**Hand-over after the visit to the clinic group**

They spin blood for platelet-rich plasma in small treatment rooms, and their present machines are too big for the worktop. They need a low-speed benchtop centrifuge. We plan 4,000 a year.

- **Tubes:** eight at once, 13 x 75 or 13 x 100 mm (holes 13.2 to 14 mm, caps 16 mm), or eight 16 x 100 mm (holes 17.2 to 17.5 mm). Four 15 ml conical tubes must also go in. A place carries up to 25 g.
- **Speed:** 500 to 4000 rpm, with at least 1,200 g at the bottom of every tube. Runs last up to an hour, and the samples may end at most 20 K above the room.
- **Space:** 300 mm wide, 320 mm deep without the mains plug, 230 mm high when shut. Staff carry it between rooms, so 4.5 kg at most.
- **Mistakes:** someone will forget a tube. The machine must then stop by itself, and nothing that turns may touch anything fixed.
- **Lid:** locked until the tubes stand still, also in a power cut, against a 200 N pull at the front edge. Staff must still be able to get samples out without power. It opens at least 80° and stays there. Lifting takes under 15 N, shutting under 50 N.
- **Surroundings:** 5 to 40 °C, spilt blood, daily wiping with 70 % ethanol. Whatever holds the tubes must stand an autoclave at 121 °C.
- **Mains:** 100 to 240 V through a detachable cord with the usual IEC C13 plug. IEC 61010-2-020 applies.
- **Cost:** 140 euros at the factory door, packed. They compare us with cheap imports.

We have our own assembly and electrical test. Around us are the usual suppliers of a laboratory equipment maker: foundries, machine shops, extruders, sheet metal and press shops, plastics and rubber moulders, spring makers, platers and painters, printers, board assemblers and the component catalogues.

The designer's answer:

**What the tubes demand**

1. **Load on one place.** 4000 rpm is 419 rad/s. A place holds 25 g plus a holder of about 8 g, with its centre taken at 70 mm radius, to be safe: 0.033 x 419² x 0.07 = 405 N.

2. **Load when a tube is forgotten.** 0.025 x 419² x 0.07 = 307 N. The finished machine weighs 3.87 kg, or 38 N. The two are equal at 4000 x √(38/307) ≈ 1,400 rpm, so the drive must cut out well below that.

**Fitting eight tubes into 300 mm**

3. **Fixed angle, not swing-out.** Eight swinging holders of 21 mm with 8 mm yokes between them put the caps at 38 mm radius. Add a 106 mm capped tube, a 3 mm floor and an 8 mm gap, and the chamber is 310 mm across. That is wider than the whole machine may be.

4. **Lean 38°, seats at 42.5 mm radius.** A spacer lifts the 13 x 75 tube by 25 mm, and the tube's bottom runs at 75.5 mm: 419² x 0.0755 / 9.81 = 1,350 g. Long tubes run at about 92 mm and reach 1,650 g. At 25° the short tube would get only 1,195 g. The cap tops lie 18.5 mm apart for 16 mm caps. The 15 ml tubes go into every second place.

5. **Nested holders.** A polypropylene sleeve takes 16 mm and 15 ml tubes, an adapter inside it takes 13 mm tubes, and the spacer is tipped out for long ones. All lift out for the autoclave.

6. **The motor reaches up into the rotor.** The rotor is a hollow cone, so the motor's top reaches 39 mm above the bowl's underside. With the motor wholly below the bowl, the 199 mm height becomes 238 mm and misses the limit. The price is a 76 mm hole in the bowl, which a silicone boot with one fold seals to the motor.

**A rotor that the price allows**

7. **Moulded PA6-GF30, not milled aluminium.** The 140 euros decide this: one tool gives cone, eight facets and ribs in a shot, and only the bore is reamed. The wall is 3 mm. The tube loads pull the skirt with 8 x 405 / 2π = 516 N over about 204 mm², or 2.5 N/mm² on average. The material's own spin adds about 2.2. Eight ribs tie the boss to facets and skirt. An average doesn't show that the rotor carries 25 g a place: the peaks at ribs and sleeve tips, and creep in warm, moist nylon, are still to be calculated.

8. **It cannot be fitted wrongly.** A stainless hub carries the rotor on an 11.96 mm spigot in a 12 mm bore. A 3 mm cross pin drives it through a slot. If the slot misses the pin, the rotor stands 10 mm high and hides the whole M8 thread, so the thumb nut cannot start.

**Living with the forgotten tube**

9. **Soft drive with hard stops.** Three rubber mounts lie like spokes under the motor, soft in tilt and stiff sideways. I estimate critical speeds near 350 and 5,800 rpm, outside the working range. An accelerometer on the sprung side cuts the drive.

10. **Sway limit.** Three arms run in windows of the mount brackets with 1.6 mm play up and down. At worst two arms stop at one end of their play and the third at the other: the tilt is 3.2 / (1.5 x 48) rad, or 2.5°, and the motor sinks 0.5 mm. That lowers a sleeve tip at 91 mm radius by about 4.6 mm, out of 7.8 mm above the bowl's floor.

11. **Steel bowl.** A thrown place carries 0.033 x 29.3² / 2 = 14 J. The bowl is drawn from 0.8 mm steel, powder coated and earthed through its four brass pillars.

**A lid that stays shut without power**

12. **Power opens, a spring locks.** A solenoid that holds the lock shut would let go in a power cut. Here a spring holds the hook in the striker's window, and the solenoid only draws it out. Its 5 mm stroke, 54 mm below the pivot, swings the catch 5.3° and moves the hook 4 mm.

13. **Hook above pivot.** A pull on the lid passes almost through the pivot and has next to no lever to open the catch. Two steel cheeks balance part of the plunger's weight against knocks.

14. **No drive with an open lid.** The motor's current passes a lid switch and a catch switch in series. The motor's Hall pulses block the solenoid until the rotor stands.

15. **Hand release.** A pull under the base draws the catch by a cord, 72 x sin 5.3° = 6.7 mm. Hanging free, it could be drawn by hand while the rotor turns. So it sits in a well 11.5 mm wide, with its end 18.5 - 5 - 10.5 = 3 mm above the base's underside. A finger and thumb need over 20 mm to grip it. The gap of (11.5 - 7.5) / 2 = 2 mm all round admits straight artery forceps with 1.5 mm tips. A pair goes in the box and is kept beside the machine.

16. **Hinge.** Two torsion springs carry the lid and two O-rings drag on its 5 mm pin. The lid's heel meets the housing at 95°.

**Case, air and mains**

17. **Moulded ABS V0 case.** The sides and floor are about 0.195 m². In 1 mm steel they weigh 1.5 kg, against 0.5 kg in 2.5 mm ABS. Steel would bring the machine to about 4.9 kg.

18. **No fan.** Air enters the base, rises round the steel bowl and leaves through ten slots at the back. This saves a part and its noise.

19. **24 V inside.** Mains ends at a bought enclosed supply. A brushless 40 W motor has no brushes to wear, and its sensors also serve the lock.

**How each family is made**

- Injection moulding: housing, base, lid, liner, port, rotor, sleeves, adapters, spacers, release pull. They need draft, even walls and cored bosses; the housing needs slides for panel, air slots and hinge.
- Compression moulding: gasket, boot, feet. Undercuts must strip off the core.
- Deep drawing: bowl, with a 17 mm bottom radius and holes pierced afterwards.
- Laser and brake: plates, brackets, lock frame, striker. Catch and cheeks are cut flat. Catch and striker are hardened.
- Turning: hub, hinge pin, catch pivots. Coiling: springs.
- Forming and routing: overlay. Laser: display window. Board assembly: panel board and driver board.
- Bought: motor, supply, inlet, solenoid, switches, accelerometer, rubber mounts, display, pillars, O-rings, fasteners, forceps for the hand release.

**Order of assembly**

1. Bolt the feet to the base; snap in the inlet.
2. Build motor, sway plate, sensor, mounts, brackets and hub as one drive.
3. Fit pillars, drive, supply and driver board to the bottom plate and wire them together; screw it into the base and connect the mains.
4. Build the lock and screw it into the housing; add panel board and overlay.
5. Lower the housing and screw it from below; plug in the lock's and panel's harnesses. Thread the release cord through its pull, knot it and snap the pull into its well.
6. Fit bowl, boot, cable tie and gasket.
7. Fit rotor, disc spring, nut and tube holders.
8. Build the lid, set springs and O-rings, and press in the hinge pin.
9. Test earth, interlock, imbalance cut-out and speed.

**Check against the brief**

| Target | Verdict |
|---|---|
| Tube holes | Adapter met: 13.5 to 13.8 mm. Sleeve not shown: 17.2 to 17.5 mm uses the whole permitted band, so its tool has no slack. Its taper must shrink to leave room for moulding tolerance |
| 15 ml tubes | Met: four, in every second place |
| 25 g a place | Not shown: the rotor's stress peaks and creep are still to be calculated |
| 1,200 g | Met: 1,350 g at the worst tube |
| 500 to 4000 rpm | To be tested: the motor is rated for 4000 rpm, but the critical speeds are estimates |
| 300 x 320 x 230 mm | Met: 267 x 273 x 199 mm |
| 4.5 kg | Met: 3.87 kg |
| Forgotten tube | To be tested: about 3 mm remains at the stops, less the sleeve's own play |
| Locked until standstill and in a power cut; hand release | To be tested: the solenoid pulls 6 N against an estimated 4 N, a thin margin; if a warm coil falls short, a stronger solenoid must go in. Not met by the hand release: forceps can open the lid while the rotor turns, so it needs a block or the consent named below |
| 200 N pull | To be tested: the striker's screws in the lid's ABS are the doubtful link. The striker takes 200 x 251 / 233 = 216 N, and its foot levers this to about 216 x 24 / 14.4 = 360 N on the nearer screw; check that against its pull-out force before tooling |
| Opens 80° | Met: 95° |
| Stays open; 15 N to lift, 50 N to shut | To be tested; estimates are under 10 N and 15 to 40 N |
| 20 K | To be tested; estimate 15 K after an hour |
| 5 to 40 °C, spilt blood, ethanol, autoclave | To be tested |
| Mains | Met: C14 inlet and 100 to 240 V supply |
| IEC 61010-2-020 | To be tested, above all a rotor burst. The hand release works only with a tool |
| 140 euros | Not costed: quotes are needed for parts, assembly, packing and tools spread over 4,000 a year. Served by the moulded rotor, the one-draw bowl, the bought supply and the missing fan |

One trade-off and one hazard remain. The gasket stops draught and splashes but is not aerosol-tight; we must ask the clinics whether they need that. The hand release would also open the lid over a turning rotor, so its pull is sunk into the machine's underside, where it is safe from fingers but awkward to reach. Staff draw the machine forward until its front feet stand at the worktop's edge; the pull's middle is then 98 - 92.5 = 5.5 mm clear of the edge. Forceps work whether the rotor stands or not, so the instructions tell staff to look through the port first. That is no lock, and the hazard stays open: either the release gets a block that holds while the rotor turns, or the clinics and the test house accept a tool and a look. We must still ask both.

design.py (build123d, millimetres) builds the pieces and their assembly, and ends with product, the parts list, where each made piece names the folder of its shop programs. Its other words: bodies: what moves as one, the first standing still; joins: how the copies of a body hold; joints: a tree, each at 0 in the pose drawn; after: joints that move first; holds_by: the pair that keeps a setting, or hand, or load; loose: taken away before the rest moves; stops: copies that meet at the end of a range; loops: pins that close a linkage; followers: pushed along until they touch; springs: their two ends; cables: drawn only; order: each copy with the way it comes from, and how far; show: about six seconds of the product at work; comes_out: pulls right out; along: threaded on before the wire is fixed; tube: a soft hose that may be pinched shut; bends: pressed aside as the other moves; yearly: how many are made in a year; spec: the ratings, loads, sizes and flows of such a product; harnesses: wires and cables with their ends, holds and runs, cut to length. Part 1 of 3:

FILE: design.py
"""Benchtop centrifuge: eight-place fixed-angle rotor, 500 to 4000 rpm, solenoid lid lock."""
from functools import cache
from math import atan2, cos, degrees, radians, sin, tan

from build123d import *


# Case: heights are above the bench, the rotor's axis is z
WALL = 2.5
CASE_W, CASE_D, CASE_CORNER, SEAM_Z = 267, 260, 85, 41.5
RIM_R, RIM_W, RIM_Z, DECK_Z = 123, 3, 156, 151
FLOOR_Z, BAND_Z, TUCK = 10.5, 29.5, 11
BELLY_R, BELLY_Z = 62.5, 5.5
LAP_W, LAP_H = 1.2, 2.5
FOOT_D, FOOT_GRID = 31, (172, 154)
FOOT_SET, FOOT_BOLT_Z = 1.2, 9  # the machine's weight flattens the suction cups until the outer rings land
POST_GRID, POST_Z = (220, 144), 80
OUTLET, OUTLET_X, OUTLET_Z, OUTLET_PITCH, OUTLETS = (36, 2.2), 69, 118, 6, 5  # air from the base's vents rises round the bowl and leaves at the back
SPINE_W, SPINE_Y, SPINE_WALL, SPINE_DRAFT = 63, 136, 2, 0.7  # hollow ridge from inlet to hinge
INLET_CUT, INLET_Z, TONGUE_W, TONGUE_Z = (47.5, 27.5), 28.5, 57, 48  # takes an IEC 60320 C14 inlet
BAY_DRAFT, BROW = 0.6, 6  # the brow stiffens the wall over the inlet and sheds drips
PILOT_22, PILOT_29, PILOT_35 = 1.7, 2.3, 2.8  # holes for the 2.2, 2.9 and 3.5 tapping screws

# Lid and hinge, as shut
LID_Z, LID_TOP, DOME_R, SHOULDER_ANGLE = 158.5, 195, 286, 23.5
LID_OPEN, LID_STOP = 45, 95  # the stop lies past the lid's balance
HINGE_Y, HINGE_Z, KNUCKLE_R, KNUCKLE_W, PIN_D, PIN_L = 128, 165, 6.5, 60, 5, 99
TAB_W, TAB_Z, HEEL = 100, 171.7, 12
LINER_T, LINER_R, SEAL_Z, SEAL_R, DISH_R, CROWN_R, CROWN_Z = 2, 120.2, 160.2, 107, 97, 38, 180.5
LINER_SCREW_R, LINER_SCREW_ANGLES, LINER_SEAT_Z, LINER_BOSS_Z = 114.5, (-45, 0, 45, 135, 180, 225), 161.2, 162.5
PORT_R, PORT_HOLE_R, PORT_Z, PORT_H, PORT_DOME_R, PORT_COLLAR_Z = 23, 19, 193.6, 5, 68, 188
PORT_BARB_Z = PORT_COLLAR_Z - PORT_Z - 0.15
COIL_WIRE, COIL_R, COIL_TURNS, COIL_PITCH, COIL_LEGS, COIL_PRELOAD = 1.4, 3.5, 11, 1.7, (13, 15), 52
DRAG_BORE, DRAG_CORD, DRAG_SEAT_D, DRAG_X = 4.5, 1.5, 7.4, 28.2  # two dry O-rings drag on the pin with about 50 N mm
POCKET_W, POCKET_X, EAR_RIBS = 22.2, 12.4, (-43.5, -38, -32, 32, 38, 43.5)

# Control panel: x and y from the overlay's middle, z out of its face
OVERLAY, OVERLAY_T, PANEL_Z, BORDER, PAD_H = (125, 62.5, 14), 0.3, 86, 2.2, 1.2
WING_ANGLE, WING_START, WING_R = 22, 14, 150  # the face is flat in the middle and rolls back on both sides
WINDOW, WINDOW_Y, LCD_OPENING, PANE_T, PANEL_DRAFT = (61, 13, 1.5), 9.5, (71.5, 24.5, 1), 0.5, 5  # the window's corners are round
LCD, LCD_ROWS, LCD_PITCH = (70, 22, 6), 22.5, 2.54
KEY_PITCH, KEY_Y, KEY_D, KEY_RISE, KEY_HEIGHTS = 21, -15.5, 13.5, 0.4, (8, 9.5, 9.5, 9.5, 8)
KEYS = [((i - 2) * KEY_PITCH, KEY_Y) for i in range(5)]
PANEL_SCREWS, SEAT_DEPTH, SPACER_L, PCB_T = [(-KEY_PITCH, -26), (KEY_PITCH, -26), (0, 27)], 4.4, 5, 1.6

# Chassis and drive
PLATE_T, PLATE_Z, PLATE_GRID = 2, 17, (116, 140)
PLATE_TOP = PLATE_Z + PLATE_T
# The mounts lie like spokes, soft in tilt and stiff sideways: the critical speeds are about 350 and 5800 rpm
MOUNT_R, MOUNT_D, MOUNT_H, MOUNT_RISE, MOUNT_ANGLES = 19, 10, 10, 10, (0, 120, 240)
LUG_W, BRACKET_W, BRACKET_L, BRACKET_HOLES, STUD_HOLE, CLINCH_M3, CLINCH_M4 = 12, 20, 21, 10, 4.1, 4.2, 5.4
ARM_W, SWAY_GAP, SAG = 8, 1.6, 0.8  # three arms in the brackets' windows stop the sway at 2 to 2.5 degrees; the mounts are drawn before they sag
SENSOR, SENSOR_Y, SENSOR_HOLES = (24, 10, 5), -40, 17
MOTOR_D, MOTOR_H, MOTOR_PCD, SHAFT_D, SHAFT_L, SHAFT_FLAT = 57, 50, 38, 8, 17, 3.5
SWAY_Z = PLATE_TOP + 2 * MOUNT_RISE
MOTOR_Z = SWAY_Z + PLATE_T
SUPPLY, SUPPLY_AT, SUPPLY_GRID, SUPPLY_STEP, TERMINAL_PITCH = (82, 99, 30), (-77, -7), (62, 74), 17, 9.5
DRIVER, DRIVER_AT, DRIVER_GRID, DRIVER_Z = (64, 100), (84, 0), (55, 91), PLATE_Z + 8
SOCKETS = {"J1": (-25, 33), "J2": (-25, 19), "J3": (-26, -18), "J4": (12, -43), "J5": (-10, -43), "J6": (-26, -32)}
PANEL_SOCKET, PANEL_NETS, HALL_NETS = (0, -27), ("+5V", "GND", "CS", "DATA", "WR", "KEYS"), ("+5V", "GND", "HALL1", "HALL2", "HALL3")
TIES = {"Mains": (-40, 75), "Power": (10, 54), "Panel": (34, -75)}
PILLAR_GRID, PILLAR_H, EARTH_AT, RING_T = (52, 124), 35, (42, 75), 0.8  # the pillars also earth the bowl
HUB_Z, HUB_D, HUB_COLLAR, HUB_BORE, HUB_L = MOTOR_Z + MOTOR_H + 3, 28, 9, 14, 38.5  # it bottoms on the shaft's end; its collar roofs the bearing and carries the rotor
SPIGOT_D, SPIGOT_L, NUT_THREAD, RELIEF_D, RELIEF_L = 11.96, 18, 8, 6.2, 3
SET_SCREW_Z, DRIVE_PIN_Z, DRIVE_PIN_D, DRIVE_PIN_L = 4.5, 17.6, 3, 18  # with its slot off the pin, the rotor hides the whole thread

# Chamber and rotor
BOWL_R, BOWL_T, BOWL_TOP = 107, 0.8, 155
BOWL_Z, BOWL_CORNER, BOWL_HOLE_R = PLATE_TOP + PILLAR_H, 17, 38
GASKET_R, GROOVE_Z, LIP_R, LIP_Z, GASKET_RIBS = 111.8, 155.5, 104, 161, 24
BOOT_R, BOOT_GROOVE, BOOT_T, FOLD_AT, FOLD_R = MOTOR_D / 2 - 0.4, 0.5, 0.8, (46, 7.5), 3.6
NECK_R, NECK_Z, NECK_H = BOOT_R + 2, 14, 6  # the boot's neck is tied tight round the motor
PLACES, LEAN, SEAT_R, SEAT_Z = 8, 38, 42.5, 130.5
ROTOR_T, ROTOR_R, SKIRT_OFFSET, ROTOR_FLOOR_Z = 3, 97, 14.2, 116.5
HEM_Z, BRIM_T, HOLE_D, NOTCH_R = 85.5, 3.5, 21.1, 70
BOSS_BOTTOM, BOSS_TOP, BOSS_R, BOSS_HOLE = HUB_Z + HUB_COLLAR, 124, 9.3, 12
RIB_T, RIB_Z, RIB_KNEE_R, RIB_END_R = 1.5, BOSS_BOTTOM + 1, 40, 92  # ribs between the places keep the rotor from rocking on its boss
SLEEVE_D, SLEEVE_BORE, SLEEVE_DEPTH, SLEEVE_COLLAR = 20.8, 17.5, 81.1, (25, 3)  # takes eight 16 x 100 tubes, or four of 15 ml in every second place
TIP_SEAT = (3, 2.2, 2.5)  # for the cone of a 15 ml tube: radius at mouth and floor, and depth
ADAPTER_D, ADAPTER_BORE, ADAPTER_DEPTH, ADAPTER_COLLAR = 17, 13.8, 81.8, (22.5, 2.5)  # takes 13 x 100 tubes
SPACER_D, SPACER_BORE, SPACER_RISE = 12.8, 8, 25  # stands under a 13 x 75 tube, and is tipped out for a long one
TAPER = 0.3  # draft of sleeve and adapter, on the diameter
TUBE_D, TUBE_L, CAP_D, CAP_H, CAPPED_L = 12.6, 75, 16, 20, 81

# Lid lock: x along the rim from the striker, y above the bench, z outward from the frame's back
STRIKER_X, STRIKER_Y, STRIKER_T, STRIKER_BEND_Y, STRIKER_BEND_R = 50, -104.7, 2, 3.5, 3
STRIKER_BLADE = [(-1.7, STRIKER_BEND_Y), (-10.7, STRIKER_BEND_Y), (-10.7, 2.5), (-2.5, -4.5), (-4, -21), (3.7, -21), (4.4, -4.5), (4, 0.5), (-1.7, 2.5)]
STRIKER_WINDOW = [(-2.3, -17.5), (2.4, -17.5), (2.7, -10), (-1.6, -10)]
STRIKER_FOOT = [(-10.7, 5), (-1.7, 5), (1.5, 29.5), (-8.5, 29.5), (-19, 10.5), (-19, 6.5), (-10.7, 6.5)]
STRIKER_HOLES = [(-9, 10.6), (-4.5, 25)]
SCALLOPS = [(STRIKER_X - 9, STRIKER_Y + 5.5), (STRIKER_X + 7, STRIKER_Y + 10.5)]
LOCK_T, CATCH_Z, PIVOT_Y, GUIDE_Y, CATCH_SWING, CORD_Y, PULL_X = 1.5, 8, 98, 126, 5.3, 26, 15.5
EAR, EAR_W, EAR_REACH, SHELF_W, SHELF_REACH = (-21.5, 129), 12, 7.3, 32, 25.2
HOOK_X, CHEEK_X, CHEEK_Y, CHEEK_T, CHEEK_PINS = 1.6, (-10.5, 15), (6, 36.5), 5, [(-5, 14), (8, 14)]  # from the pivot; two cheeks balance the plunger against knocks
PIVOT_D, PIVOT_BODY_D, PIVOT_SHOULDER, CLIP_D, CLIP_Z, CLIP_W, PIVOT_L, RIVET_HEAD = 4, 8, 7.15, 3.2, 8.9, 0.65, 10.8, (5.2, 0.7)
SOLENOID, SOLENOID_AXIS, SOLENOID_HOLES, CORE_FACE = (28, 24, 39), 13.1, 20, -7.8
PLUNGER_X, PLUNGER_Y, PLUNGER_D, PLUNGER_EYE, STROKE = -6, 44, 10, 31.3, 5  # half the solenoid's stroke, where it pulls 6 N against a load of 4
SOLENOID_X = PLUNGER_X + STROKE + PLUNGER_EYE
SPRING_D, SPRING_WIRE, SPRING_COILS, SPRING_FITTED, SPRING_FREE = 11.8, 0.7, 5, 12, 15.4
SWITCH, SWITCH_AT, SWITCH_HOLES, SWITCH_TAGS = (19.8, 10.2, 6.4), (25.8, 127.3), 9.5, {"COM": -8, "NO": 0.8, "NC": 8}
LEVER_ROOT, LEVER_L, LEVER_ANGLE, LEVER_SWING = (-8.6, 7.6), 36, 12.5, 10.5
CATCH_SWITCH_AT, SWITCH_LIFT, LEVER_PRESS = (21.5, 91), 3, 4.5  # set to break when the hook is 1 mm out of home
PULL_D, PULL_HEAD, PULL_STEM, PULL_L = 7.5, 5, 5.5, 10
WELL_D, WELL_Z = 11.5, 18.5  # the release pull hangs in a well that admits forceps, but not a finger and thumb

LOW = (Align.CENTER, Align.CENTER, Align.MIN)
HIGH = (Align.CENTER, Align.CENTER, Align.MAX)
WALL_LEAN = atan2(CASE_D / 2 - RIM_R, RIM_Z - SEAM_Z)
PANEL = Pos(0, -CASE_D / 2 + (PANEL_Z - SEAM_Z) * tan(WALL_LEAN) - PAD_H, PANEL_Z) * Rot(X=90 - degrees(WALL_LEAN))
PANEL_BOARD = PANEL * Pos(Z=-SEAT_DEPTH - SPACER_L)
HINGE = Pos(0, HINGE_Y, HINGE_Z)
LID = HINGE * Rot(X=-LID_OPEN) * HINGE.inverse()
STRIKER = Plane((STRIKER_X + STRIKER_T / 2, STRIKER_Y, LID_Z), (0, -1, 0), (-1, 0, 0)).location
LOCK = Pos(STRIKER_X, STRIKER_Y) * Rot(Z=degrees(atan2(STRIKER_X, -STRIKER_Y))) * Rot(X=90) * Pos(Z=-CATCH_Z)
SHELF = Pos(SOLENOID_X, PLUNGER_Y + SOLENOID_AXIS) * Rot(Z=180)
INLET = Pos(0, SPINE_Y, SEAM_Z) * Rot(X=-BAY_DRAFT) * Pos(Z=INLET_Z - SEAM_Z) * Rot(X=-90)
CATCH = LOCK * Pos(0, PIVOT_Y, CATCH_Z - LOCK_T / 2)
CATCH_SWITCH = LOCK * Pos(*CATCH_SWITCH_AT, LOCK_T + SWITCH_LIFT + SWITCH[2] / 2) * Rot(Z=90) * Rot(Y=180)
CATCH_LEVER = CATCH_SWITCH * Pos(*LEVER_ROOT) * Rot(Z=LEVER_ANGLE - LEVER_PRESS)
FLIP = Rot(X=180)
FOOT_BOLT = Pos(Z=FOOT_BOLT_Z) * FLIP


def grid(dx, dy):
    return [(i * dx / 2, j * dy / 2) for i in (-1, 1) for j in (-1, 1)]


def polar(r, angles):
    return [(r * cos(radians(a)), r * sin(radians(a))) for a in angles]


def spot(place, *point):
    return tuple((place * Pos(*point)).position)


def way(place, *direction):
    return tuple(Vector(spot(place, *direction)) - place.position)


FEET, POSTS, PLATE_SCREWS, PILLARS = grid(*FOOT_GRID), grid(*POST_GRID), grid(*PLATE_GRID), grid(*PILLAR_GRID)
MOUNTS = [Rot(Z=a) * Pos(MOUNT_R, 0, PLATE_TOP + MOUNT_RISE) * Rot(Y=90) for a in MOUNT_ANGLES]
MOTOR_LUGS = [Rot(Z=a - 90) * Pos(Y=MOUNT_R) for a in MOUNT_ANGLES]
BRACKETS = [Rot(Z=a + 90) * Pos(0, -MOUNT_R - MOUNT_H, PLATE_TOP) for a in MOUNT_ANGLES]
BRACKET_NUTS = [(s * BRACKET_HOLES / 2, -BRACKET_L / 2) for s in (-1, 1)]
BRACKET_SCREWS, MOTOR_SCREWS = [spot(place, *p)[:2] for place in BRACKETS for p in BRACKET_NUTS], polar(-MOTOR_PCD / 2, MOUNT_ANGLES)
SENSOR_SCREWS = [(s * SENSOR_HOLES / 2, SENSOR_Y) for s in (-1, 1)]
SUPPLY_SCREWS = [(SUPPLY_AT[0] + x, SUPPLY_AT[1] + y) for x, y in grid(*SUPPLY_GRID)]
STANDOFFS = [(DRIVER_AT[0] + x, DRIVER_AT[1] + y) for x, y in grid(*DRIVER_GRID)]
LINER_SCREWS = polar(LINER_SCREW_R, LINER_SCREW_ANGLES)
STRIKER_SCREWS = [spot(STRIKER, x, STRIKER_BEND_Y + STRIKER_BEND_R, z) for x, z in STRIKER_HOLES]
LOCK_BOSSES = [spot(LOCK, *EAR, EAR_REACH), spot(LOCK * SHELF, 0, -LOCK_T, SHELF_REACH)]
SOLENOID_SCREWS = [LOCK * SHELF * Pos(s * SOLENOID_HOLES / 2, -LOCK_T, CATCH_Z) * Rot(X=90) for s in (-1, 1)]
SWITCH_SCREWS = [(SWITCH_AT[0] + s * SWITCH_HOLES / 2, SWITCH_AT[1]) for s in (-1, 1)]
CATCH_SWITCH_SCREWS = [(CATCH_SWITCH_AT[0], CATCH_SWITCH_AT[1] + s * SWITCH_HOLES / 2) for s in (-1, 1)]
PULL_AT = spot(LOCK, PULL_X, 0, CATCH_Z)[:2]
SEATS = [Rot(Z=360 / PLACES * i + 90) * Pos(SEAT_R, 0, SEAT_Z) * Rot(Y=-LEAN) for i in range(PLACES)]
SPACERS = [seat * Pos(Z=SLEEVE_COLLAR[1] + ADAPTER_COLLAR[1] - ADAPTER_DEPTH) for seat in SEATS]
TUBES = [place * Pos(Z=SPACER_RISE) for place in SPACERS]
COIL_ANGLE = 360 * COIL_TURNS + 90 - LID_OPEN
COIL_L = COIL_PITCH * COIL_ANGLE / 360
COILS = [HINGE * Plane.YZ.offset(x - COIL_L / 2).location for x in (-POCKET_X, POCKET_X)]
DRAG_SEATS = [HINGE * Rot(Y=90 * side) * Pos(Z=DRAG_X) for side in (-1, 1)]


def spun(*section):
    """A body of revolution about z through (r, z) corners; a corner in a list is the middle of an arc."""
    with BuildPart() as body:
        with BuildSketch(Plane.XZ):
            with BuildLine():
                ring = [*section, *section[:2]]
                for a, b, c in zip(ring, ring[1:], ring[2:]):
                    if isinstance(b, list):
                        ThreePointArc(a, tuple(b), c)
                    elif not isinstance(a, list):
                        Line(a, b)
            make_face()
        revolve(axis=Axis.Z)
    return body.part


def pegs(places, z, d, height, draft=1):
    """Bosses or cored holes, d across at z, that widen by their draft up or down from there."""
    with BuildPart() as cones:
        with Locations(*[Pos(x, y, z) * Rot(X=180 * (height < 0)) for x, y, *_ in places]):
            Cone(d / 2, d / 2 + abs(height) * tan(radians(draft)), abs(height), align=LOW)
    return cones.part


def block(width, y0, y1, z0, z1, draft=1, x=0):
    """A box that narrows by its draft from z0 toward z1."""
    with BuildPart() as box:
        with BuildSketch(Plane.XY.offset(z0)):
            with Locations((x, (y0 + y1) / 2)):
                Rectangle(width, y1 - y0)
        extrude(amount=z1 - z0, taper=draft)
    return box.part


def square(inset, z):
    """The case's rounded square, edge by edge from the right side."""
    x, y = CASE_W / 2 - CASE_CORNER, CASE_D / 2 - CASE_CORNER
    arcs = [Edge.make_circle(CASE_CORNER - inset, Plane((*centre, z)), 90 * i, 90 * i + 90) for i, centre in enumerate(((x, y), (-x, y), (-x, -y), (x, -y)))]
    return Wire([edge for i, arc in enumerate(arcs) for edge in (Edge.make_line(arcs[i - 1] @ 1, arc @ 0), arc)])


def tray(*rows):
    return Solid.make_loft([square(*row) for row in rows], ruled=True)


@cache
def shell(inset):
    """The housing's body, from the rounded square at the seam to the round rim."""
    a, b = [180 * (size - 2 * CASE_CORNER) / square(0, SEAM_Z).length for size in (CASE_D, CASE_W)]
    spans = ((-a, a), (a, 90 - b), (90 - b, 90 + b), (90 + b, 180 - a))
    rim = Wire([Edge.make_circle(RIM_R - inset, Plane.XY.offset(RIM_Z), half + start, half + end) for half in (0, 180) for start, end in spans])
    return Solid.make_loft([square(inset, SEAM_Z), rim], ruled=True)


@cache
def behind_panel(lift):
    """All that lies behind the panel's face, lifted by so much."""
    with BuildPart() as body:
        with BuildSketch(Plane.XZ.rotated((0, 0, WING_ANGLE))):
            with BuildLine():
                wing = CenterArc((WING_START, -WING_R), WING_R + lift, 55, 35)
                Polyline(wing @ 1, (-30, lift), (-30, -40), ((wing @ 0).X, -40), wing @ 0)
            make_face()
        extrude(amount=80, both=True)
        Box(75, 72, 60, align=(Align.MIN, Align.CENTER, Align.CENTER), mode=Mode.INTERSECT)
        mirror(about=Plane.YZ)
    return body.part


def panel_pad():
    width, height, corner = OVERLAY
    with BuildPart() as pad:
        with BuildSketch(Plane.XY.offset(1)):
            RectangleRounded(width + 2 * BORDER, height + 2 * BORDER, corner + BORDER)
        extrude(amount=-18, taper=-2)
        add(behind_panel(0), mode=Mode.INTERSECT)
    return PANEL * pad.part


def panel_openings():
    with BuildPart() as openings:
        with BuildSketch(Plane.XY.offset(-7)):
            with Locations((0, WINDOW_Y)):
                RectangleRounded(*LCD_OPENING)
        extrude(amount=8, taper=-PANEL_DRAFT)
        add(pegs(KEYS, -7, 9.5, 8, PANEL_DRAFT))
        with Locations(*PANEL_SCREWS):  # countersunk under the overlay
            add(spun((0, 1), (4.4, 1), (1.85, -1.55), (1.55, -5), (0, -5)))
    return PANEL * openings.part


def hinge_shelf(inset):
    """The shelf under the lid's ears; their heels stop on its back."""
    _, heel_y, heel_z = spot(HINGE * Rot(X=-LID_STOP), 0, HEEL, LID_Z - HINGE_Z)
    with BuildPart() as shelf:
        with BuildSketch(Plane.YZ):
            Polygon((90, 70), *[(heel_y - inset + (heel_z - z) * tan(radians(1)), z) for z in (70, RIM_Z)], (90, RIM_Z), align=None)
        extrude(amount=TAB_W, both=True)
        add(block(TAB_W - 2 * inset, 80, 140, RIM_Z, 60, -1), mode=Mode.INTERSECT)
    return shelf.part


def spine(inset, top):
    return block(SPINE_W - 2 * inset, 100, SPINE_Y - inset, SEAM_Z, top, SPINE_DRAFT)


def shelf_hollows():
    rim = pegs([(0, 0)], DECK_Z - 4, 2 * RIM_R - 3, 8)
    rooms = ((hinge_shelf(SPINE_WALL) - rim, 42), (spine(SPINE_WALL, RIM_Z) - rim, 35.3))
    return [room & block(20, 100, SPINE_Y, DECK_Z - 4, RIM_Z - WALL, x=side * x) for room, x in rooms for side in (-1, 1)]


def housing_room():
    """The housing's inside with its bosses and seats."""
    with BuildPart() as room:
        add([shell(WALL), hinge_shelf(SPINE_WALL), spine(SPINE_WALL, RIM_Z)])
        split(bisect_by=Plane.XY.offset(DECK_Z - WALL), keep=Keep.BOTTOM)
        add(shell(LAP_W).split(Plane.XY.offset(SEAM_Z + LAP_H + 0.3), Keep.BOTTOM))
        add(shelf_hollows())
        for (x, y, z), d in [((*post, POST_Z), 7.5) for post in POSTS] + [(boss, 6) for boss in LOCK_BOSSES]:
            add(pegs([(x, y)], z, d, 45, 0.6), mode=Mode.SUBTRACT)
            add(Pos(x, y) * Rot(Z=degrees(atan2(-x, y))) * block(3, 0, 12, z + 0.5, z + 40, -0.6), mode=Mode.SUBTRACT)
        for x, y in PANEL_SCREWS:
            with BuildSketch(Plane(PANEL * Pos(x, y) * Plane.YZ.location)):
                Polygon((-5, -3), (-4, -SEAT_DEPTH), (4, -SEAT_DEPTH), (32, -3.1), align=None)
            extrude(amount=4, both=True, mode=Mode.SUBTRACT)
    return room.part


def spring_pocket(x):
    reach = COIL_R + COIL_WIRE / 2
    return block(POCKET_W, HINGE_Y - reach - 0.2, HINGE_Y + reach, DECK_Z, TAB_Z, -1, x)


def make_housing():
    with BuildPart() as housing:
        add(shell(0))
        fillet(housing.edges().group_by(Axis.Z)[-1], 1.5)
        add([panel_pad(), hinge_shelf(0), spine(0, RIM_Z)])
        add(block(SPINE_W, 2 * HINGE_Y - SPINE_Y, SPINE_Y, SEAM_Z, HINGE_Z, SPINE_DRAFT))
        top = housing.faces().sort_by(Axis.Z)[-1].split(Plane.XZ.offset(-HINGE_Y), Keep.BOTTOM)
        revolve(top, Axis(HINGE.position, (1, 0, 0)), 180)  # knuckle
        add(housing_room(), mode=Mode.SUBTRACT)
        add(pegs([(0, 0)], DECK_Z, 2 * (RIM_R - RIM_W) - 0.4, 6, 2), mode=Mode.SUBTRACT)
        add(pegs([(0, 0)], DECK_Z - 3, 2 * BOWL_R + 2, 4), mode=Mode.SUBTRACT)
        add(panel_openings(), mode=Mode.SUBTRACT)
        with BuildSketch(Plane.XZ.offset(-90)):
            with Locations((-OUTLET_X, OUTLET_Z), (OUTLET_X, OUTLET_Z)), GridLocations(OUTLET_PITCH, 1, OUTLETS, 1):
                SlotOverall(*OUTLET, rotation=90)
        extrude(amount=-40, taper=-0.7, mode=Mode.SUBTRACT)
        for width, rear, z, draft in ((4, 4.1, RIM_Z + 1, -1), (4, 4.1, DECK_Z - 1.5, 30), (2.9, 3.4, DECK_Z - 3, 1)):  # the slot that guides the striker, and its lead-in
            add(block(width, STRIKER_Y - 5.4, STRIKER_Y + rear, DECK_Z, z, draft, STRIKER_X), mode=Mode.SUBTRACT)
        for x in (-POCKET_X, POCKET_X):  # pockets of the hinge springs
            add(spring_pocket(x), mode=Mode.SUBTRACT)
            add(block(POCKET_W, 115, 140, DECK_Z, TAB_Z, -1, x).split(Plane.XY.offset(HINGE_Z + 1)), mode=Mode.SUBTRACT)
        with Locations(HINGE * Rot(Y=90)):
            Cylinder(PIN_D / 2 + 0.12, TAB_W, mode=Mode.SUBTRACT)
        with Locations(*DRAG_SEATS):
            Cylinder(DRAG_SEAT_D / 2, 4, align=LOW, mode=Mode.SUBTRACT)
        add(block(TONGUE_W + 0.6, 130, 140, SEAM_Z, TONGUE_Z + 0.3), mode=Mode.SUBTRACT)
        add(pegs(POSTS, POST_Z, PILOT_35, 25, -0.5), mode=Mode.SUBTRACT)
        for boss in LOCK_BOSSES:
            add(pegs([boss], boss[2], PILOT_29, 14, -0.5), mode=Mode.SUBTRACT)
    return housing.part


def base_body(inset):
    return tray((TUCK + inset * 0.6, FLOOR_Z + inset), (0.3 + inset, BAND_Z + inset * 0.25), (inset, SEAM_Z))


def inlet_bay(inset):
    """The foot of the spine; its back is an even panel for the inlet's snaps."""
    with BuildPart() as bay:
        add(block(SPINE_W - 2 * inset, 100, 145, SEAM_Z, FLOOR_Z + inset * WALL / SPINE_WALL))
        split(bisect_by=Plane((0, SPINE_Y - inset, SEAM_Z), z_dir=(0, -1, tan(radians(BAY_DRAFT)))))
    return bay.part


def make_base():
    floor = FLOOR_Z + WALL
    with BuildPart() as base:
        add(base_body(0))
        fillet(base.edges().group_by(Axis.Z)[0], 3)
        add([inlet_bay(0), pegs([(0, 0)], BELLY_Z, 2 * BELLY_R - 2, 6, 10)])
        fillet(base.edges().group_by(Axis.Z)[0], 2)
        add(shell(LAP_W + 0.2).split(Plane.XY.offset(SEAM_Z + LAP_H), Keep.BOTTOM))  # locating lip
        add(tray((TUCK + 1.5, floor), (3.5, BAND_Z), (3.3, SEAM_Z + LAP_H)), mode=Mode.SUBTRACT)
        add([inlet_bay(SPINE_WALL), block(SPINE_W, 120, 135, SEAM_Z, TONGUE_Z, -1)], mode=Mode.SUBTRACT)
        add(pegs([(0, 0)], BELLY_Z + WALL, 2 * BELLY_R - 6, 6, 10), mode=Mode.SUBTRACT)
        with BuildSketch(Plane.YZ):
            Polygon((SPINE_Y - SPINE_WALL, SEAM_Z), (SPINE_Y, SEAM_Z), (SPINE_Y, TONGUE_Z - 2.2), (SPINE_Y + BROW, TONGUE_Z - 1.8), (SPINE_Y + BROW, TONGUE_Z),
                    (SPINE_Y - SPINE_WALL + 0.1, TONGUE_Z), align=None)
        extrude(amount=TONGUE_W / 2, both=True)
        with BuildSketch(Plane(INLET).offset(-WALL)):
            RectangleRounded(*INLET_CUT, 2)
        extrude(amount=WALL, mode=Mode.SUBTRACT)
        with Locations(*[(x, y, FLOOR_Z) for x, y in FEET]):
            add(spun((FOOT_D / 2 + 0.2, 0), (FOOT_D / 2 + 0.3, -2), (FOOT_D / 2 + 1.7, -2), (FOOT_D / 2 + 1.8, 0)))
        for y in (-PLATE_GRID[1] / 2, PLATE_GRID[1] / 2):  # ribs and bosses
            add(block(POST_GRID[0], y - 0.8, y + 0.8, floor, PLATE_Z - 1))
        for x, _ in FEET[1::2]:
            add(block(1.6, -PLATE_GRID[1] / 2, PLATE_GRID[1] / 2, floor, PLATE_Z, x=x))
        add([pegs(POSTS, POST_Z, 11, floor - 1 - POST_Z), pegs(PLATE_SCREWS, PLATE_Z, 13.5, floor - 1 - PLATE_Z)])
        add([pegs(POSTS, POST_Z - WALL, 7.2, -POST_Z), pegs(PLATE_SCREWS, PLATE_Z - WALL, 9, -10)], mode=Mode.SUBTRACT)
        add([pegs(POSTS, POST_Z, 3.9, -4), pegs(PLATE_SCREWS, PLATE_Z, 4.5, -4)], mode=Mode.SUBTRACT)
        add(pegs([PULL_AT], WELL_Z + WALL, WELL_D + 4, floor - 1 - WELL_Z - WALL))  # well of the release pull
        add(pegs([PULL_AT], WELL_Z, WELL_D, -10), mode=Mode.SUBTRACT)
        add([pegs(FEET, floor, 4.3, -WALL), pegs([PULL_AT], WELL_Z + WALL, PULL_STEM + 0.1, -4)], mode=Mode.SUBTRACT)
        with BuildSketch(Plane.XY.offset(BELLY_Z)):  # vents
            with PolarLocations(BELLY_R - 18, 18, 10):
                SlotOverall(22, 3)
            with GridLocations(8, 1, 9, 1), Locations((0, -95)):
                SlotOverall(24, 3, rotation=90)
        extrude(amount=floor - BELLY_Z, mode=Mode.SUBTRACT)
    return base.part


def make_foot():
    r = FOOT_D / 2
    with BuildPart() as foot:  # a closed suction cup, moulded over the head of its bolt
        add(spun((0, FLOOR_Z), (r, FLOOR_Z), (r, FOOT_SET), (r - 1.5, FOOT_SET), (r - 2, 6.5), (7.5, 6.5), (7.5, 4.5), (12.5, 0.6), (12.5, 0), (11.7, 0), (5, 3.2), (0, 3.6)))
        with PolarLocations(r, 4, 45):
            Box(4.5, 2, 2 * FOOT_SET + 3, mode=Mode.SUBTRACT)
        add(FOOT_BOLT * make_foot_bolt(), mode=Mode.SUBTRACT)
    return foot.part


def make_release_pull():
    head, r = PULL_HEAD, PULL_STEM / 2
    barb = head + WALL + 0.05
    return spun((2.6, 0), (PULL_D / 2, 0), (PULL_D / 2 - 0.1, head), (r, head), (r, barb), (r + 0.4, barb + 0.3), (r - 0.6, PULL_L), (0.8, PULL_L), (0.9, 3), (2.5, 3))


def dome(inset):
    """The lid's crown and shoulder."""
    centre = Vector(0, LID_TOP - DOME_R)
    with BuildPart() as body:
        with BuildSketch(Plane.XZ):
            with BuildLine():
                crown = CenterArc(centre, DOME_R - inset, 90, -SHOULDER_ANGLE)
                shoulder = TangentArc(crown @ 1, (RIM_R - inset, LID_Z), tangent=crown % 1)
                Polyline(shoulder @ 1, (0, LID_Z), crown @ 0)
            make_face()
        revolve(axis=Axis.Z)
    return body.part


def lid_tab(inset):
    with BuildPart() as tab:
        add(block(TAB_W - 2 * inset, 90, HINGE_Y + HEEL - inset, LID_Z, TAB_Z - inset))
        fillet(tab.edges().group_by(Axis.Z)[-1].sort_by(Axis.Y)[-1], 8 - inset)
        fillet(tab.edges().group_by(Axis.Z)[-1].filter_by(Axis.Y), 3 - inset)
    return tab.part


def make_lid():
    notch = KNUCKLE_W + 0.8
    boss_x, _, foot = STRIKER_SCREWS[0]
    foot_top, rib, crown = foot + STRIKER_T, PORT_R + 3, CROWN_Z + LINER_T
    with BuildPart() as room:
        add([dome(WALL), lid_tab(WALL)])
        add([pegs(LINER_SCREWS, LINER_BOSS_Z, 5, 10), pegs(STRIKER_SCREWS, foot_top, 6.5, 10)], mode=Mode.SUBTRACT)
        add(spun((rib, crown), (rib + 1.2, crown), (rib + 1.4, LID_TOP), (rib - 0.2, LID_TOP)), mode=Mode.SUBTRACT)  # shuts the lid's hollow off from the chamber
        add(pegs([(0, 0)], PORT_COLLAR_Z, 2 * PORT_HOLE_R + 3.4, 8), mode=Mode.SUBTRACT)
        add(block(notch + 6, HINGE_Y - 18, HINGE_Y + HEEL, LID_Z + LINER_T, TAB_Z + 3, -1) - block(notch, 100, 145, LID_Z, TAB_Z + 4, 0.6), mode=Mode.SUBTRACT)
        for x, y0, y1, z in [(boss_x, -RIM_R, -55, foot_top), *((x, 45, HINGE_Y + HEEL, LID_Z) for x in EAR_RIBS)]:  # ribs behind striker and hinge
            add(block(1.7, y0, y1, z, LID_TOP, -0.6, x) - dish(LINER_T + 0.1), mode=Mode.SUBTRACT)
    with BuildPart() as lid:
        add([dome(0), lid_tab(0)])
        add(room.part, mode=Mode.SUBTRACT)
        add(block(notch, HINGE_Y - KNUCKLE_R - 0.6, 145, LID_Z, TAB_Z + 4, 0.6), mode=Mode.SUBTRACT)
        add([pegs([(0, 0)], PORT_COLLAR_Z, 2 * PORT_HOLE_R, 8, 0.6), pegs([(0, 0)], PORT_Z, 2 * PORT_R + 0.4, 3)], mode=Mode.SUBTRACT)
        add([pegs(LINER_SCREWS, LINER_BOSS_Z, PILOT_22, 6, -0.5), pegs(STRIKER_SCREWS, foot_top, PILOT_29, 6.6, -0.5)], mode=Mode.SUBTRACT)
        with Locations(HINGE * Rot(Y=90)):
            Cylinder(PIN_D / 2 - 0.02, TAB_W + 2, mode=Mode.SUBTRACT)
    return lid.part


def dish(lift):
    """All that lies under the liner's dished face, lifted by so much."""
    return spun((0, LID_Z - 5), (150, LID_Z - 5), (150, LID_Z + lift), (SEAL_R + 2 + lift * 0.4, LID_Z + lift), (SEAL_R + lift * 0.4, SEAL_Z + lift),
                (DISH_R + lift * 0.3, SEAL_Z + lift), [70 + lift * 0.3, 174 + lift], (CROWN_R, CROWN_Z + lift), (0, CROWN_Z + lift))


def make_lid_liner():
    with BuildPart() as liner:
        add([pegs([(0, 0)], LID_Z, 2 * LINER_R, 30, -8), block(TAB_W - 2 * WALL - 0.6, 90, HINGE_Y + HEEL - WALL - 0.3, LID_Z, LID_Z + 5, 2)])
        add(dish(LINER_T), mode=Mode.INTERSECT)
        add([pegs(LINER_SCREWS, LINER_BOSS_Z, 8.4, -3, 5), pegs(SCALLOPS, SEAL_Z + LINER_T, 9, -2.5, 35)])
        add([dish(0), pegs(SCALLOPS, SEAL_Z, 6.5, -2, 35)], mode=Mode.SUBTRACT)
        add([pegs(LINER_SCREWS, LINER_SEAT_Z, 5.8, -4), pegs(LINER_SCREWS, LINER_BOSS_Z, 2.6, -3)], mode=Mode.SUBTRACT)
        add(pegs([(0, 0)], CROWN_Z + LINER_T, 2 * PORT_HOLE_R - 1, -4), mode=Mode.SUBTRACT)
        add(block(KNUCKLE_W + 1, HINGE_Y - KNUCKLE_R - 0.6, 145, LID_Z, TAB_Z), mode=Mode.SUBTRACT)
        add(block(STRIKER_T + 1, -RIM_R, STRIKER_Y + 11.2, LID_Z, TAB_Z, x=STRIKER_X), mode=Mode.SUBTRACT)
    return liner.part


def lens(r, inset):
    with BuildPart() as body:
        add(pegs([(0, 0)], 0, 2 * r, PORT_H + 1, -5))
        with Locations((0, 0, PORT_H - PORT_DOME_R)):
            Sphere(PORT_DOME_R - inset, mode=Mode.INTERSECT)
    return body.part


def make_port():
    leg, catch = PORT_HOLE_R - 0.05, PORT_BARB_Z
    with BuildPart() as port:
        add(spun((leg - 1.6, 0.5), (leg, 0.5), (leg, catch), (leg + 0.5, catch), (leg + 0.5, catch - 0.4), (leg - 0.4, catch - 2.2), (leg - 1.3, catch - 2.2)))
        add(block(10, -PORT_R, PORT_R, 1, catch - 3), mode=Mode.INTERSECT)  # two snap legs
        add(lens(PORT_R, 0) - lens(leg - 2, 2))
    return port.part


def upstand(outline, width, t, radius=None):
    """A flange bent up from sheet that lies on z = 0; its outer face is y = 0."""
    outer = (radius or t) + t
    with BuildPart() as bend:
        with BuildSketch(Plane.XZ.offset(outer)):
            Rectangle(width, t, align=(Align.CENTER, Align.MIN))
        revolve(axis=Axis((0, -outer, outer), (1, 0, 0)), revolution_arc=90)
        extrude(Plane.XZ * outline, t)
    return bend.part


def lug(width, reach, hole, t):
    with BuildSketch() as outline:
        with Locations((0, 2 * t)):
            Rectangle(width, reach + hole + 1 - 2 * t, align=(Align.CENTER, Align.MIN))
        fillet(outline.vertices().group_by(Axis.Y)[-1], 5)
        with Locations((0, reach)):
            Circle(hole / 2, mode=Mode.SUBTRACT)
    return outline.sketch


def striker_blade():
    with BuildSketch() as blade:
        Polygon(*STRIKER_BLADE, align=None)
        fillet(blade.vertices().group_by(Axis.Y)[0], 1.2)
        fillet(blade.vertices().sort_by_distance((*STRIKER_BLADE[3], 0))[0], 6)
        Polygon(*STRIKER_WINDOW, align=None, mode=Mode.SUBTRACT)
    return blade.sketch


def striker_foot():
    """The foot's place, outline and width at the bend."""
    (left, _), (right, _) = STRIKER_FOOT[:2]
    middle = (left + right) / 2
    with BuildSketch() as foot:
        Polygon(*STRIKER_FOOT, align=None)
        fillet(foot.vertices().group_by(Axis.X)[0] + foot.vertices().group_by(Axis.Y)[-1], 2)
        with Locations(*STRIKER_HOLES):
            Circle(1.6, mode=Mode.SUBTRACT)
    return Pos(middle, STRIKER_BEND_Y + STRIKER_BEND_R + STRIKER_T), Pos(-middle) * foot.sketch, right - left


def make_striker():
    place, foot, width = striker_foot()
    with BuildPart() as striker:
        extrude(striker_blade(), STRIKER_T)
        add(place * upstand(foot, width, STRIKER_T, STRIKER_BEND_R))
    return striker.part


def rod(d, length, edge):
    with BuildPart() as pin:
        Cylinder(d / 2, length, align=LOW)
        chamfer(pin.edges().filter_by(GeomType.CIRCLE), edge)
    return pin.part


def make_hinge_pin():
    return rod(PIN_D, PIN_L, 0.4)  # the knurled end is drawn plain


def make_hinge_spring():
    with BuildPart() as spring:  # the coils are drawn as a ring
        add(Pos(Z=-COIL_WIRE / 2) * ring(2 * COIL_R + COIL_WIRE, 2 * COIL_R - COIL_WIRE, COIL_L + COIL_WIRE))
        with Locations(Pos(COIL_R) * Rot(X=90)):
            Cylinder(COIL_WIRE / 2 - 0.01, COIL_LEGS[0], align=LOW)
        with Locations(Rot(Z=COIL_ANGLE) * Pos(COIL_R, 0, COIL_L) * Rot(X=-90)):
            Cylinder(COIL_WIRE / 2 - 0.01, COIL_LEGS[1], align=LOW)
    return spring.part


def cup(inset, top):
    """The bowl's outside, or with its thickness as inset, its inside."""
    with BuildPart() as body:
        with Locations((0, 0, inset)):
            Cylinder(BOWL_R - inset, top - inset, align=LOW)
        fillet(body.edges().sort_by(Axis.Z)[0], BOWL_CORNER - inset)
    return body.part


def make_bowl():
    with BuildPart() as bowl:
        add(cup(0, BOWL_TOP - BOWL_Z))
        add(cup(BOWL_T, BOWL_TOP - BOWL_Z), mode=Mode.SUBTRACT)
        Hole(BOWL_HOLE_R)
        with Locations(*PILLARS):
            Hole(2.25)
    return bowl.part


def make_gasket():  # 60 Shore A at most
    outside, ledge = BOWL_R - 0.4, GROOVE_Z + 1.2
    inside = outside - BOWL_T + 0.1
    with BuildPart() as gasket:
        add(spun((GASKET_R, DECK_Z), [109.6, 156.8], (LIP_R, LIP_Z), (LIP_R, LIP_Z - 1.1), [106.4, 158.3], (108, ledge), (inside - 1.2, ledge),
                 (inside - 1.2, DECK_Z + 2.2), (inside, DECK_Z + 2.2), (inside, GROOVE_Z), (outside, GROOVE_Z), (outside, DECK_Z)))
        with BuildSketch(*[Plane.XZ.rotated((0, 0, 360 / GASKET_RIBS * i)) for i in range(GASKET_RIBS)]):
            Polygon((inside - 1, ledge - 0.5), (108.6, ledge - 0.5), (107, 158.6), (inside - 1, 159.4), align=None)
        extrude(amount=0.6, both=True)
    return gasket.part


def make_motor_boot():  # seals the bowl to the motor and sheds spills outward; 40 Shore A, so that its fold lets the motor sway
    r, (x, z), outer = BOWL_HOLE_R, FOLD_AT, FOLD_R + BOOT_T
    neck = [(NECK_R, NECK_Z), (NECK_R, NECK_Z + NECK_H), (BOOT_R, NECK_Z + NECK_H), (BOOT_R, NECK_Z), (BOOT_R + BOOT_T, NECK_Z - BOOT_T)]
    groove = [(r - 2, 2), (r - 2, -1.5), (r + 1, -1.5), (r + 1.8, -0.5), (r + 1.8, 0), (r, 0), (r, BOOT_GROOVE), (r + 2, BOOT_GROOVE), (r + 2, 2)]
    return spun(*neck, (x, z + FOLD_R), [x + FOLD_R, z], (x, z - FOLD_R), *groove, (x, z - outer), [x + outer, z], (x, z + outer))


def skirt(inset):
    """The rotor's cone, parallel to the sleeves."""
    r, z = spot(Pos(SEAT_R, 0, SEAT_Z) * Rot(Y=-LEAN), SKIRT_OFFSET - inset, 0, 0)[::2]
    apex = z + r / tan(radians(LEAN))
    return spun((0, apex), (0, HEM_Z), ((apex - HEM_Z) * tan(radians(LEAN)), HEM_Z))


def recess(sink):
    """The eight facets on which the sleeves hang, sunk by so much."""
    floor = ROTOR_FLOOR_Z - sink
    with BuildPart() as facets:
        for z in (floor, 220):
            with BuildSketch(Plane.XY.offset(z)):
                RegularPolygon(SEAT_R + (z - SEAT_Z) / tan(radians(LEAN)) + sink / sin(radians(LEAN)), PLACES, major_radius=False, rotation=180 / PLACES)
        loft()
    return facets.part


def rotor_rib():
    """A web under floor and facets, from the boss to the skirt's hem."""
    with BuildPart() as rib:
        add(block(RIB_T, BOSS_R - 1, ROTOR_R, HEM_Z, RIM_Z, -0.5))
        add(skirt(ROTOR_T / 2) - recess(ROTOR_T / 2), mode=Mode.INTERSECT)
        add(spun((0, HEM_Z), (0, RIB_Z), (RIB_KNEE_R, RIB_Z), (RIB_END_R, HEM_Z)), mode=Mode.SUBTRACT)
    return rib.part

def make_rotor(reamed=True):
    with BuildPart() as rotor:  # under spin the sleeves lie against the skirt
        add(skirt(0))
        add(recess(0), mode=Mode.SUBTRACT)
        fillet(rotor.edges().filter_by_position(Axis.Z, SEAT_Z + 3, RIM_Z), 1)
        add(pegs([(0, 0)], HEM_Z, 2 * ROTOR_R, BRIM_T, -5))  # brim
        add([block(4.5, -0.8, 0.8, HEM_Z, RIM_Z, 0, x) - skirt(0.5) for x in (-NOTCH_R, NOTCH_R)], mode=Mode.SUBTRACT)  # two shallow notches
        add(skirt(ROTOR_T) - recess(ROTOR_T), mode=Mode.SUBTRACT)
        with Locations(*SEATS):
            Cylinder(HOLE_D / 2, ROTOR_T, align=HIGH, mode=Mode.SUBTRACT)
        add(spun((0, BOSS_BOTTOM), (BOSS_R, BOSS_BOTTOM), (BOSS_R + 0.2, ROTOR_FLOOR_Z - 1), (BOSS_R - 0.3, BOSS_TOP), (0, BOSS_TOP)))
        with PolarLocations(0, PLACES, 180 / PLACES):
            add(rotor_rib())
        add(pegs([(0, 0)], BOSS_TOP - 2, BOSS_HOLE - 1.2, -20), mode=Mode.SUBTRACT)
        if reamed:
            Hole(BOSS_HOLE / 2)
        add(block(DRIVE_PIN_D + 0.6, -13, 13, ROTOR_FLOOR_Z - ROTOR_T, BOSS_BOTTOM - 1, -1), mode=Mode.SUBTRACT)  # drive slot
    return rotor.part


def thimble(d, bore, depth, collar, tip_seat=None):
    """A round-bottomed holder that hangs by its collar on z = 0."""
    r, inner, (collar_d, top) = (d - TAPER) / 2, (bore - TAPER) / 2, collar
    centre, s = top - depth + inner, sin(radians(45))
    with BuildPart() as holder:
        add(spun((bore / 2, top - 0.6), (bore / 2 + 0.6, top), (collar_d / 2 - 0.5, top), (collar_d / 2, top - 0.5), (collar_d / 2, 0), (d / 2, 0),
                 (r, centre), [r * s, centre - r * s], (0, centre - r), (0, centre - inner), [inner * s, centre - inner * s], (inner, centre)))
        if tip_seat:
            mouth, floor, sink = tip_seat
            with Locations((0, 0, top - depth)):
                Cone(floor + 1, mouth + 2.4, sink + 2, align=HIGH)
            with Locations((0, 0, top - depth - sink)):
                Cone(floor, mouth, sink + 0.7, align=LOW, mode=Mode.SUBTRACT)
    return holder.part


def make_sleeve():
    return thimble(SLEEVE_D, SLEEVE_BORE, SLEEVE_DEPTH, SLEEVE_COLLAR, TIP_SEAT)


def make_adapter():
    return thimble(ADAPTER_D, ADAPTER_BORE, ADAPTER_DEPTH, ADAPTER_COLLAR)


def make_tube_spacer():  # the tube's round bottom lies in a 90 degree cone
    r, bore, s = SPACER_D / 2, SPACER_BORE / 2, sin(radians(45))
    apex, mouth = SPACER_RISE + TUBE_D / 2 * (1 - 1 / s), r - 0.8
    return spun((0, 0), [r * s, r - r * s], (r, r), (r, apex + mouth), (mouth, apex + mouth), (bore + 0.2, apex + bore + 0.2), (bore, r), [bore * s, r - bore * s], (0, r - bore))


def make_hub():
    neck, r, stud = HUB_COLLAR + SPIGOT_L, HUB_D / 2, NUT_THREAD / 2
    with BuildPart() as hub:
        add(spun((0, HUB_BORE), (SHAFT_D / 2, HUB_BORE), (SHAFT_D / 2, 0), (r - 0.5, 0), (r, 0.5), (r, HUB_COLLAR), (SPIGOT_D / 2, HUB_COLLAR), (SPIGOT_D / 2, neck - 1),
                 (SPIGOT_D / 2 - 1, neck), (RELIEF_D / 2, neck), (RELIEF_D / 2, neck + RELIEF_L), (stud, neck + RELIEF_L), (stud, HUB_L - 1), (stud - 1, HUB_L), (0, HUB_L)))
        with Locations(Pos(Z=SET_SCREW_Z) * Rot(Y=90)):
            Cylinder(2, r, align=LOW, mode=Mode.SUBTRACT)
        with Locations(Pos(Z=DRIVE_PIN_Z) * Rot(X=90)):
            Cylinder(DRIVE_PIN_D / 2, HUB_D, mode=Mode.SUBTRACT)
    return hub.part


def motor_seat():
    inradius = MOUNT_R - 2 * PLATE_T
    with BuildSketch() as seat:
        RegularPolygon(inradius, 3, major_radius=False, rotation=60)
        fillet(seat.vertices(), inradius - MOTOR_PCD / 4)
        with Locations(*MOTOR_SCREWS):
            Circle(2.15, mode=Mode.SUBTRACT)
    return seat.sketch


def mount_lug():
    return lug(LUG_W, MOUNT_RISE, CLINCH_M4, PLATE_T)


def make_motor_plate():
    with BuildPart() as plate:
        extrude(motor_seat(), PLATE_T)
        with Locations(*MOTOR_LUGS):
            add(upstand(mount_lug(), LUG_W, PLATE_T))
    return plate.part


def make_sway_plate():  # lies under the motor; its arms are the sway stops and its lobe carries the imbalance sensor
    reach, pad = MOUNT_R + MOUNT_H + BRACKET_L, SENSOR[0] + 2
    with BuildPart() as plate:
        with BuildSketch():
            Circle(MOTOR_PCD / 2 + 6)
            with PolarLocations(0, len(MOUNT_ANGLES)):
                Polygon((15, -ARM_W), (reach - 8, -ARM_W / 2), (reach + 2, -ARM_W / 2), (reach + 2, ARM_W / 2), (reach - 8, ARM_W / 2), (15, ARM_W), align=None)
            with Locations((0, SENSOR_Y - SENSOR[1] / 2)):
                RectangleRounded(pad, -SENSOR_Y, 2, align=(Align.CENTER, Align.MIN))
            Circle(12, mode=Mode.SUBTRACT)
            with Locations(*MOTOR_SCREWS):
                Circle(2.15, mode=Mode.SUBTRACT)
            with Locations(*SENSOR_SCREWS):
                Circle(1.5, mode=Mode.SUBTRACT)
        extrude(amount=PLATE_T)
    return plate.part


def bracket_foot():
    with BuildSketch() as foot:
        with Locations((0, -BRACKET_L / 2)):
            Rectangle(BRACKET_W, BRACKET_L - 4 * PLATE_T)
        with Locations(*BRACKET_NUTS):
            Circle(CLINCH_M3 / 2, mode=Mode.SUBTRACT)
    return foot.sketch


def bracket_legs():
    """The mount's leg and the sway stop's: place, outline and width at the bend."""
    window = SWAY_Z + PLATE_T / 2 - SAG - PLATE_TOP
    with BuildSketch() as stop:
        with Locations((0, 2 * PLATE_T)):
            Rectangle(BRACKET_W, window + 3, align=(Align.CENTER, Align.MIN))
        fillet(stop.vertices().group_by(Axis.Y)[-1], 3)
        with Locations((0, window)):
            Rectangle(ARM_W + 4, PLATE_T + 2 * SWAY_GAP, mode=Mode.SUBTRACT)
    return [(Location(), lug(BRACKET_W, MOUNT_RISE, STUD_HOLE, PLATE_T), BRACKET_W), (Pos(Y=-BRACKET_L) * Rot(Z=180), stop.sketch, BRACKET_W)]


def make_mount_bracket():
    with BuildPart() as bracket:
        extrude(bracket_foot(), PLATE_T)
        for place, outline, width in bracket_legs():
            add(place * upstand(outline, width, PLATE_T))
    return bracket.part


def make_bottom_plate():
    with BuildPart() as plate:
        with BuildSketch() as outline:
            Polygon((118, -52), (118, 52), (68, 82), (-68, 82), (-118, 52), (-118, -52), (-68, -82), (68, -82), align=None)
            fillet(outline.vertices(), 6)
            for places, d in ((PILLARS, 4.5), (PLATE_SCREWS, CLINCH_M4), (BRACKET_SCREWS, 3.2), (SUPPLY_SCREWS, 3.5), (STANDOFFS, CLINCH_M3), ([EARTH_AT], 4), ([(0, 0)], 30)):
                with Locations(*places):
                    Circle(d / 2, mode=Mode.SUBTRACT)
            with Locations(*TIES.values()), GridLocations(1, 7, 1, 2):
                SlotOverall(6, 2.5, mode=Mode.SUBTRACT)
        extrude(amount=PLATE_T)
    return plate.part


def lock_back():
    left, right, ear = EAR[0] - EAR_W / 2, SOLENOID_X + SHELF_W / 2, EAR[1] - 2 * LOCK_T
    foot, top, relief = SHELF.position.Y + 2 * LOCK_T, 134, left + EAR_W + 1.6
    with BuildSketch() as back:
        Polygon((left, ear), (left, ear - 8), (right - SHELF_W, foot + 12), (right - SHELF_W, foot), (right, foot), (right, PIVOT_Y), (SWITCH_AT[0] + 10, top),
                (relief, top), (relief, ear - 3), (left + EAR_W, ear - 3), (left + EAR_W, ear), align=None)
        fillet(back.vertices().group_by(Axis.Y)[-1], 2)
        with Locations((0, PIVOT_Y), (0, GUIDE_Y)):
            Circle(PIVOT_D / 2, mode=Mode.SUBTRACT)
        with Locations(*SWITCH_SCREWS):  # slots set the switching points
            SlotOverall(4, 2.2, rotation=90, mode=Mode.SUBTRACT)
        with Locations(*CATCH_SWITCH_SCREWS):
            SlotOverall(4, 2.2, mode=Mode.SUBTRACT)
    return back.sketch


def lock_flanges():
    """The ear and the solenoid's shelf: place, outline and width at the bend."""
    with BuildSketch() as shelf:
        with Locations((0, 2 * LOCK_T)):
            Rectangle(SHELF_W, SHELF_REACH + 0.5, align=(Align.CENTER, Align.MIN))
        chamfer(shelf.vertices().group_by(Axis.Y)[-1], 12)
        with Locations((0, SHELF_REACH)):
            Circle(1.8, mode=Mode.SUBTRACT)
        with Locations((0, CATCH_Z)), GridLocations(SOLENOID_HOLES, 1, 2, 1):  # slots set the stroke
            SlotOverall(5, 3.4, mode=Mode.SUBTRACT)
    return [(Pos(*EAR), lug(EAR_W, EAR_REACH, 3.1, LOCK_T), EAR_W), (SHELF, shelf.sketch, SHELF_W)]


def make_lock_frame():
    with BuildPart() as frame:
        extrude(lock_back(), LOCK_T)
        for place, outline, width in lock_flanges():
            add(place * upstand(outline, width, LOCK_T))
    return frame.part


def cheek_outline():
    (left, right), (foot, top) = CHEEK_X, CHEEK_Y
    with BuildSketch() as outline:
        Polygon((left, foot), (right, foot), (right, top), (left, top), align=None)
        fillet(outline.vertices(), 1)
    return outline.sketch


def make_catch_cheek():
    with BuildPart() as cheek:
        with BuildSketch():
            add(cheek_outline())
            with Locations((2.5, GUIDE_Y - PIVOT_Y)):
                SlotOverall(PIVOT_BODY_D + 6.5, PIVOT_BODY_D + 1.5, mode=Mode.SUBTRACT)
            with Locations(*CHEEK_PINS):
                Circle(1.5, mode=Mode.SUBTRACT)
        extrude(amount=CHEEK_T)
    return cheek.part


def make_catch():  # the hook stands right over the pivot, so a pull on the lid can't open it
    hook, tail, back, front = LID_Z + STRIKER_WINDOW[0][1] - PIVOT_Y + 0.05, CORD_Y - PIVOT_Y - 3.5, PLUNGER_X - 4.5, PLUNGER_X + 3.1
    finger = spot(CATCH.inverse() * CATCH_LEVER, LEVER_L - 2, 2.15)[:2]
    with BuildPart() as catch:
        with BuildSketch() as outline:
            Polygon((back, tail), (front, tail), (front, hook), (HOOK_X, hook), (HOOK_X, hook + 0.8), (front, hook + 6), (back, hook + 6), align=None)
            fillet(outline.vertices().group_by(Axis.Y)[0] + outline.vertices().group_by(Axis.Y)[-1], 2)
            Circle(7)
            add(cheek_outline())
            SlotArc(Edge.make_line((PLUNGER_X, finger[1]), finger), 4)  # works the catch switch
            with Locations(*CHEEK_PINS):
                Circle(1.5, mode=Mode.SUBTRACT)
            Circle(PIVOT_D / 2 + 0.1, mode=Mode.SUBTRACT)
            with Locations((1.6, GUIDE_Y - PIVOT_Y)):  # the upper pivot guides the hook and stops it
                SlotOverall(PIVOT_D + 3.2, PIVOT_D + 0.8, mode=Mode.SUBTRACT)
            with Locations((PLUNGER_X, PLUNGER_Y - PIVOT_Y)):
                SlotOverall(5.5, 3.2, rotation=90, mode=Mode.SUBTRACT)
            with Locations((PLUNGER_X, CORD_Y - PIVOT_Y)):
                Circle(1, mode=Mode.SUBTRACT)
        extrude(amount=LOCK_T)
    return catch.part
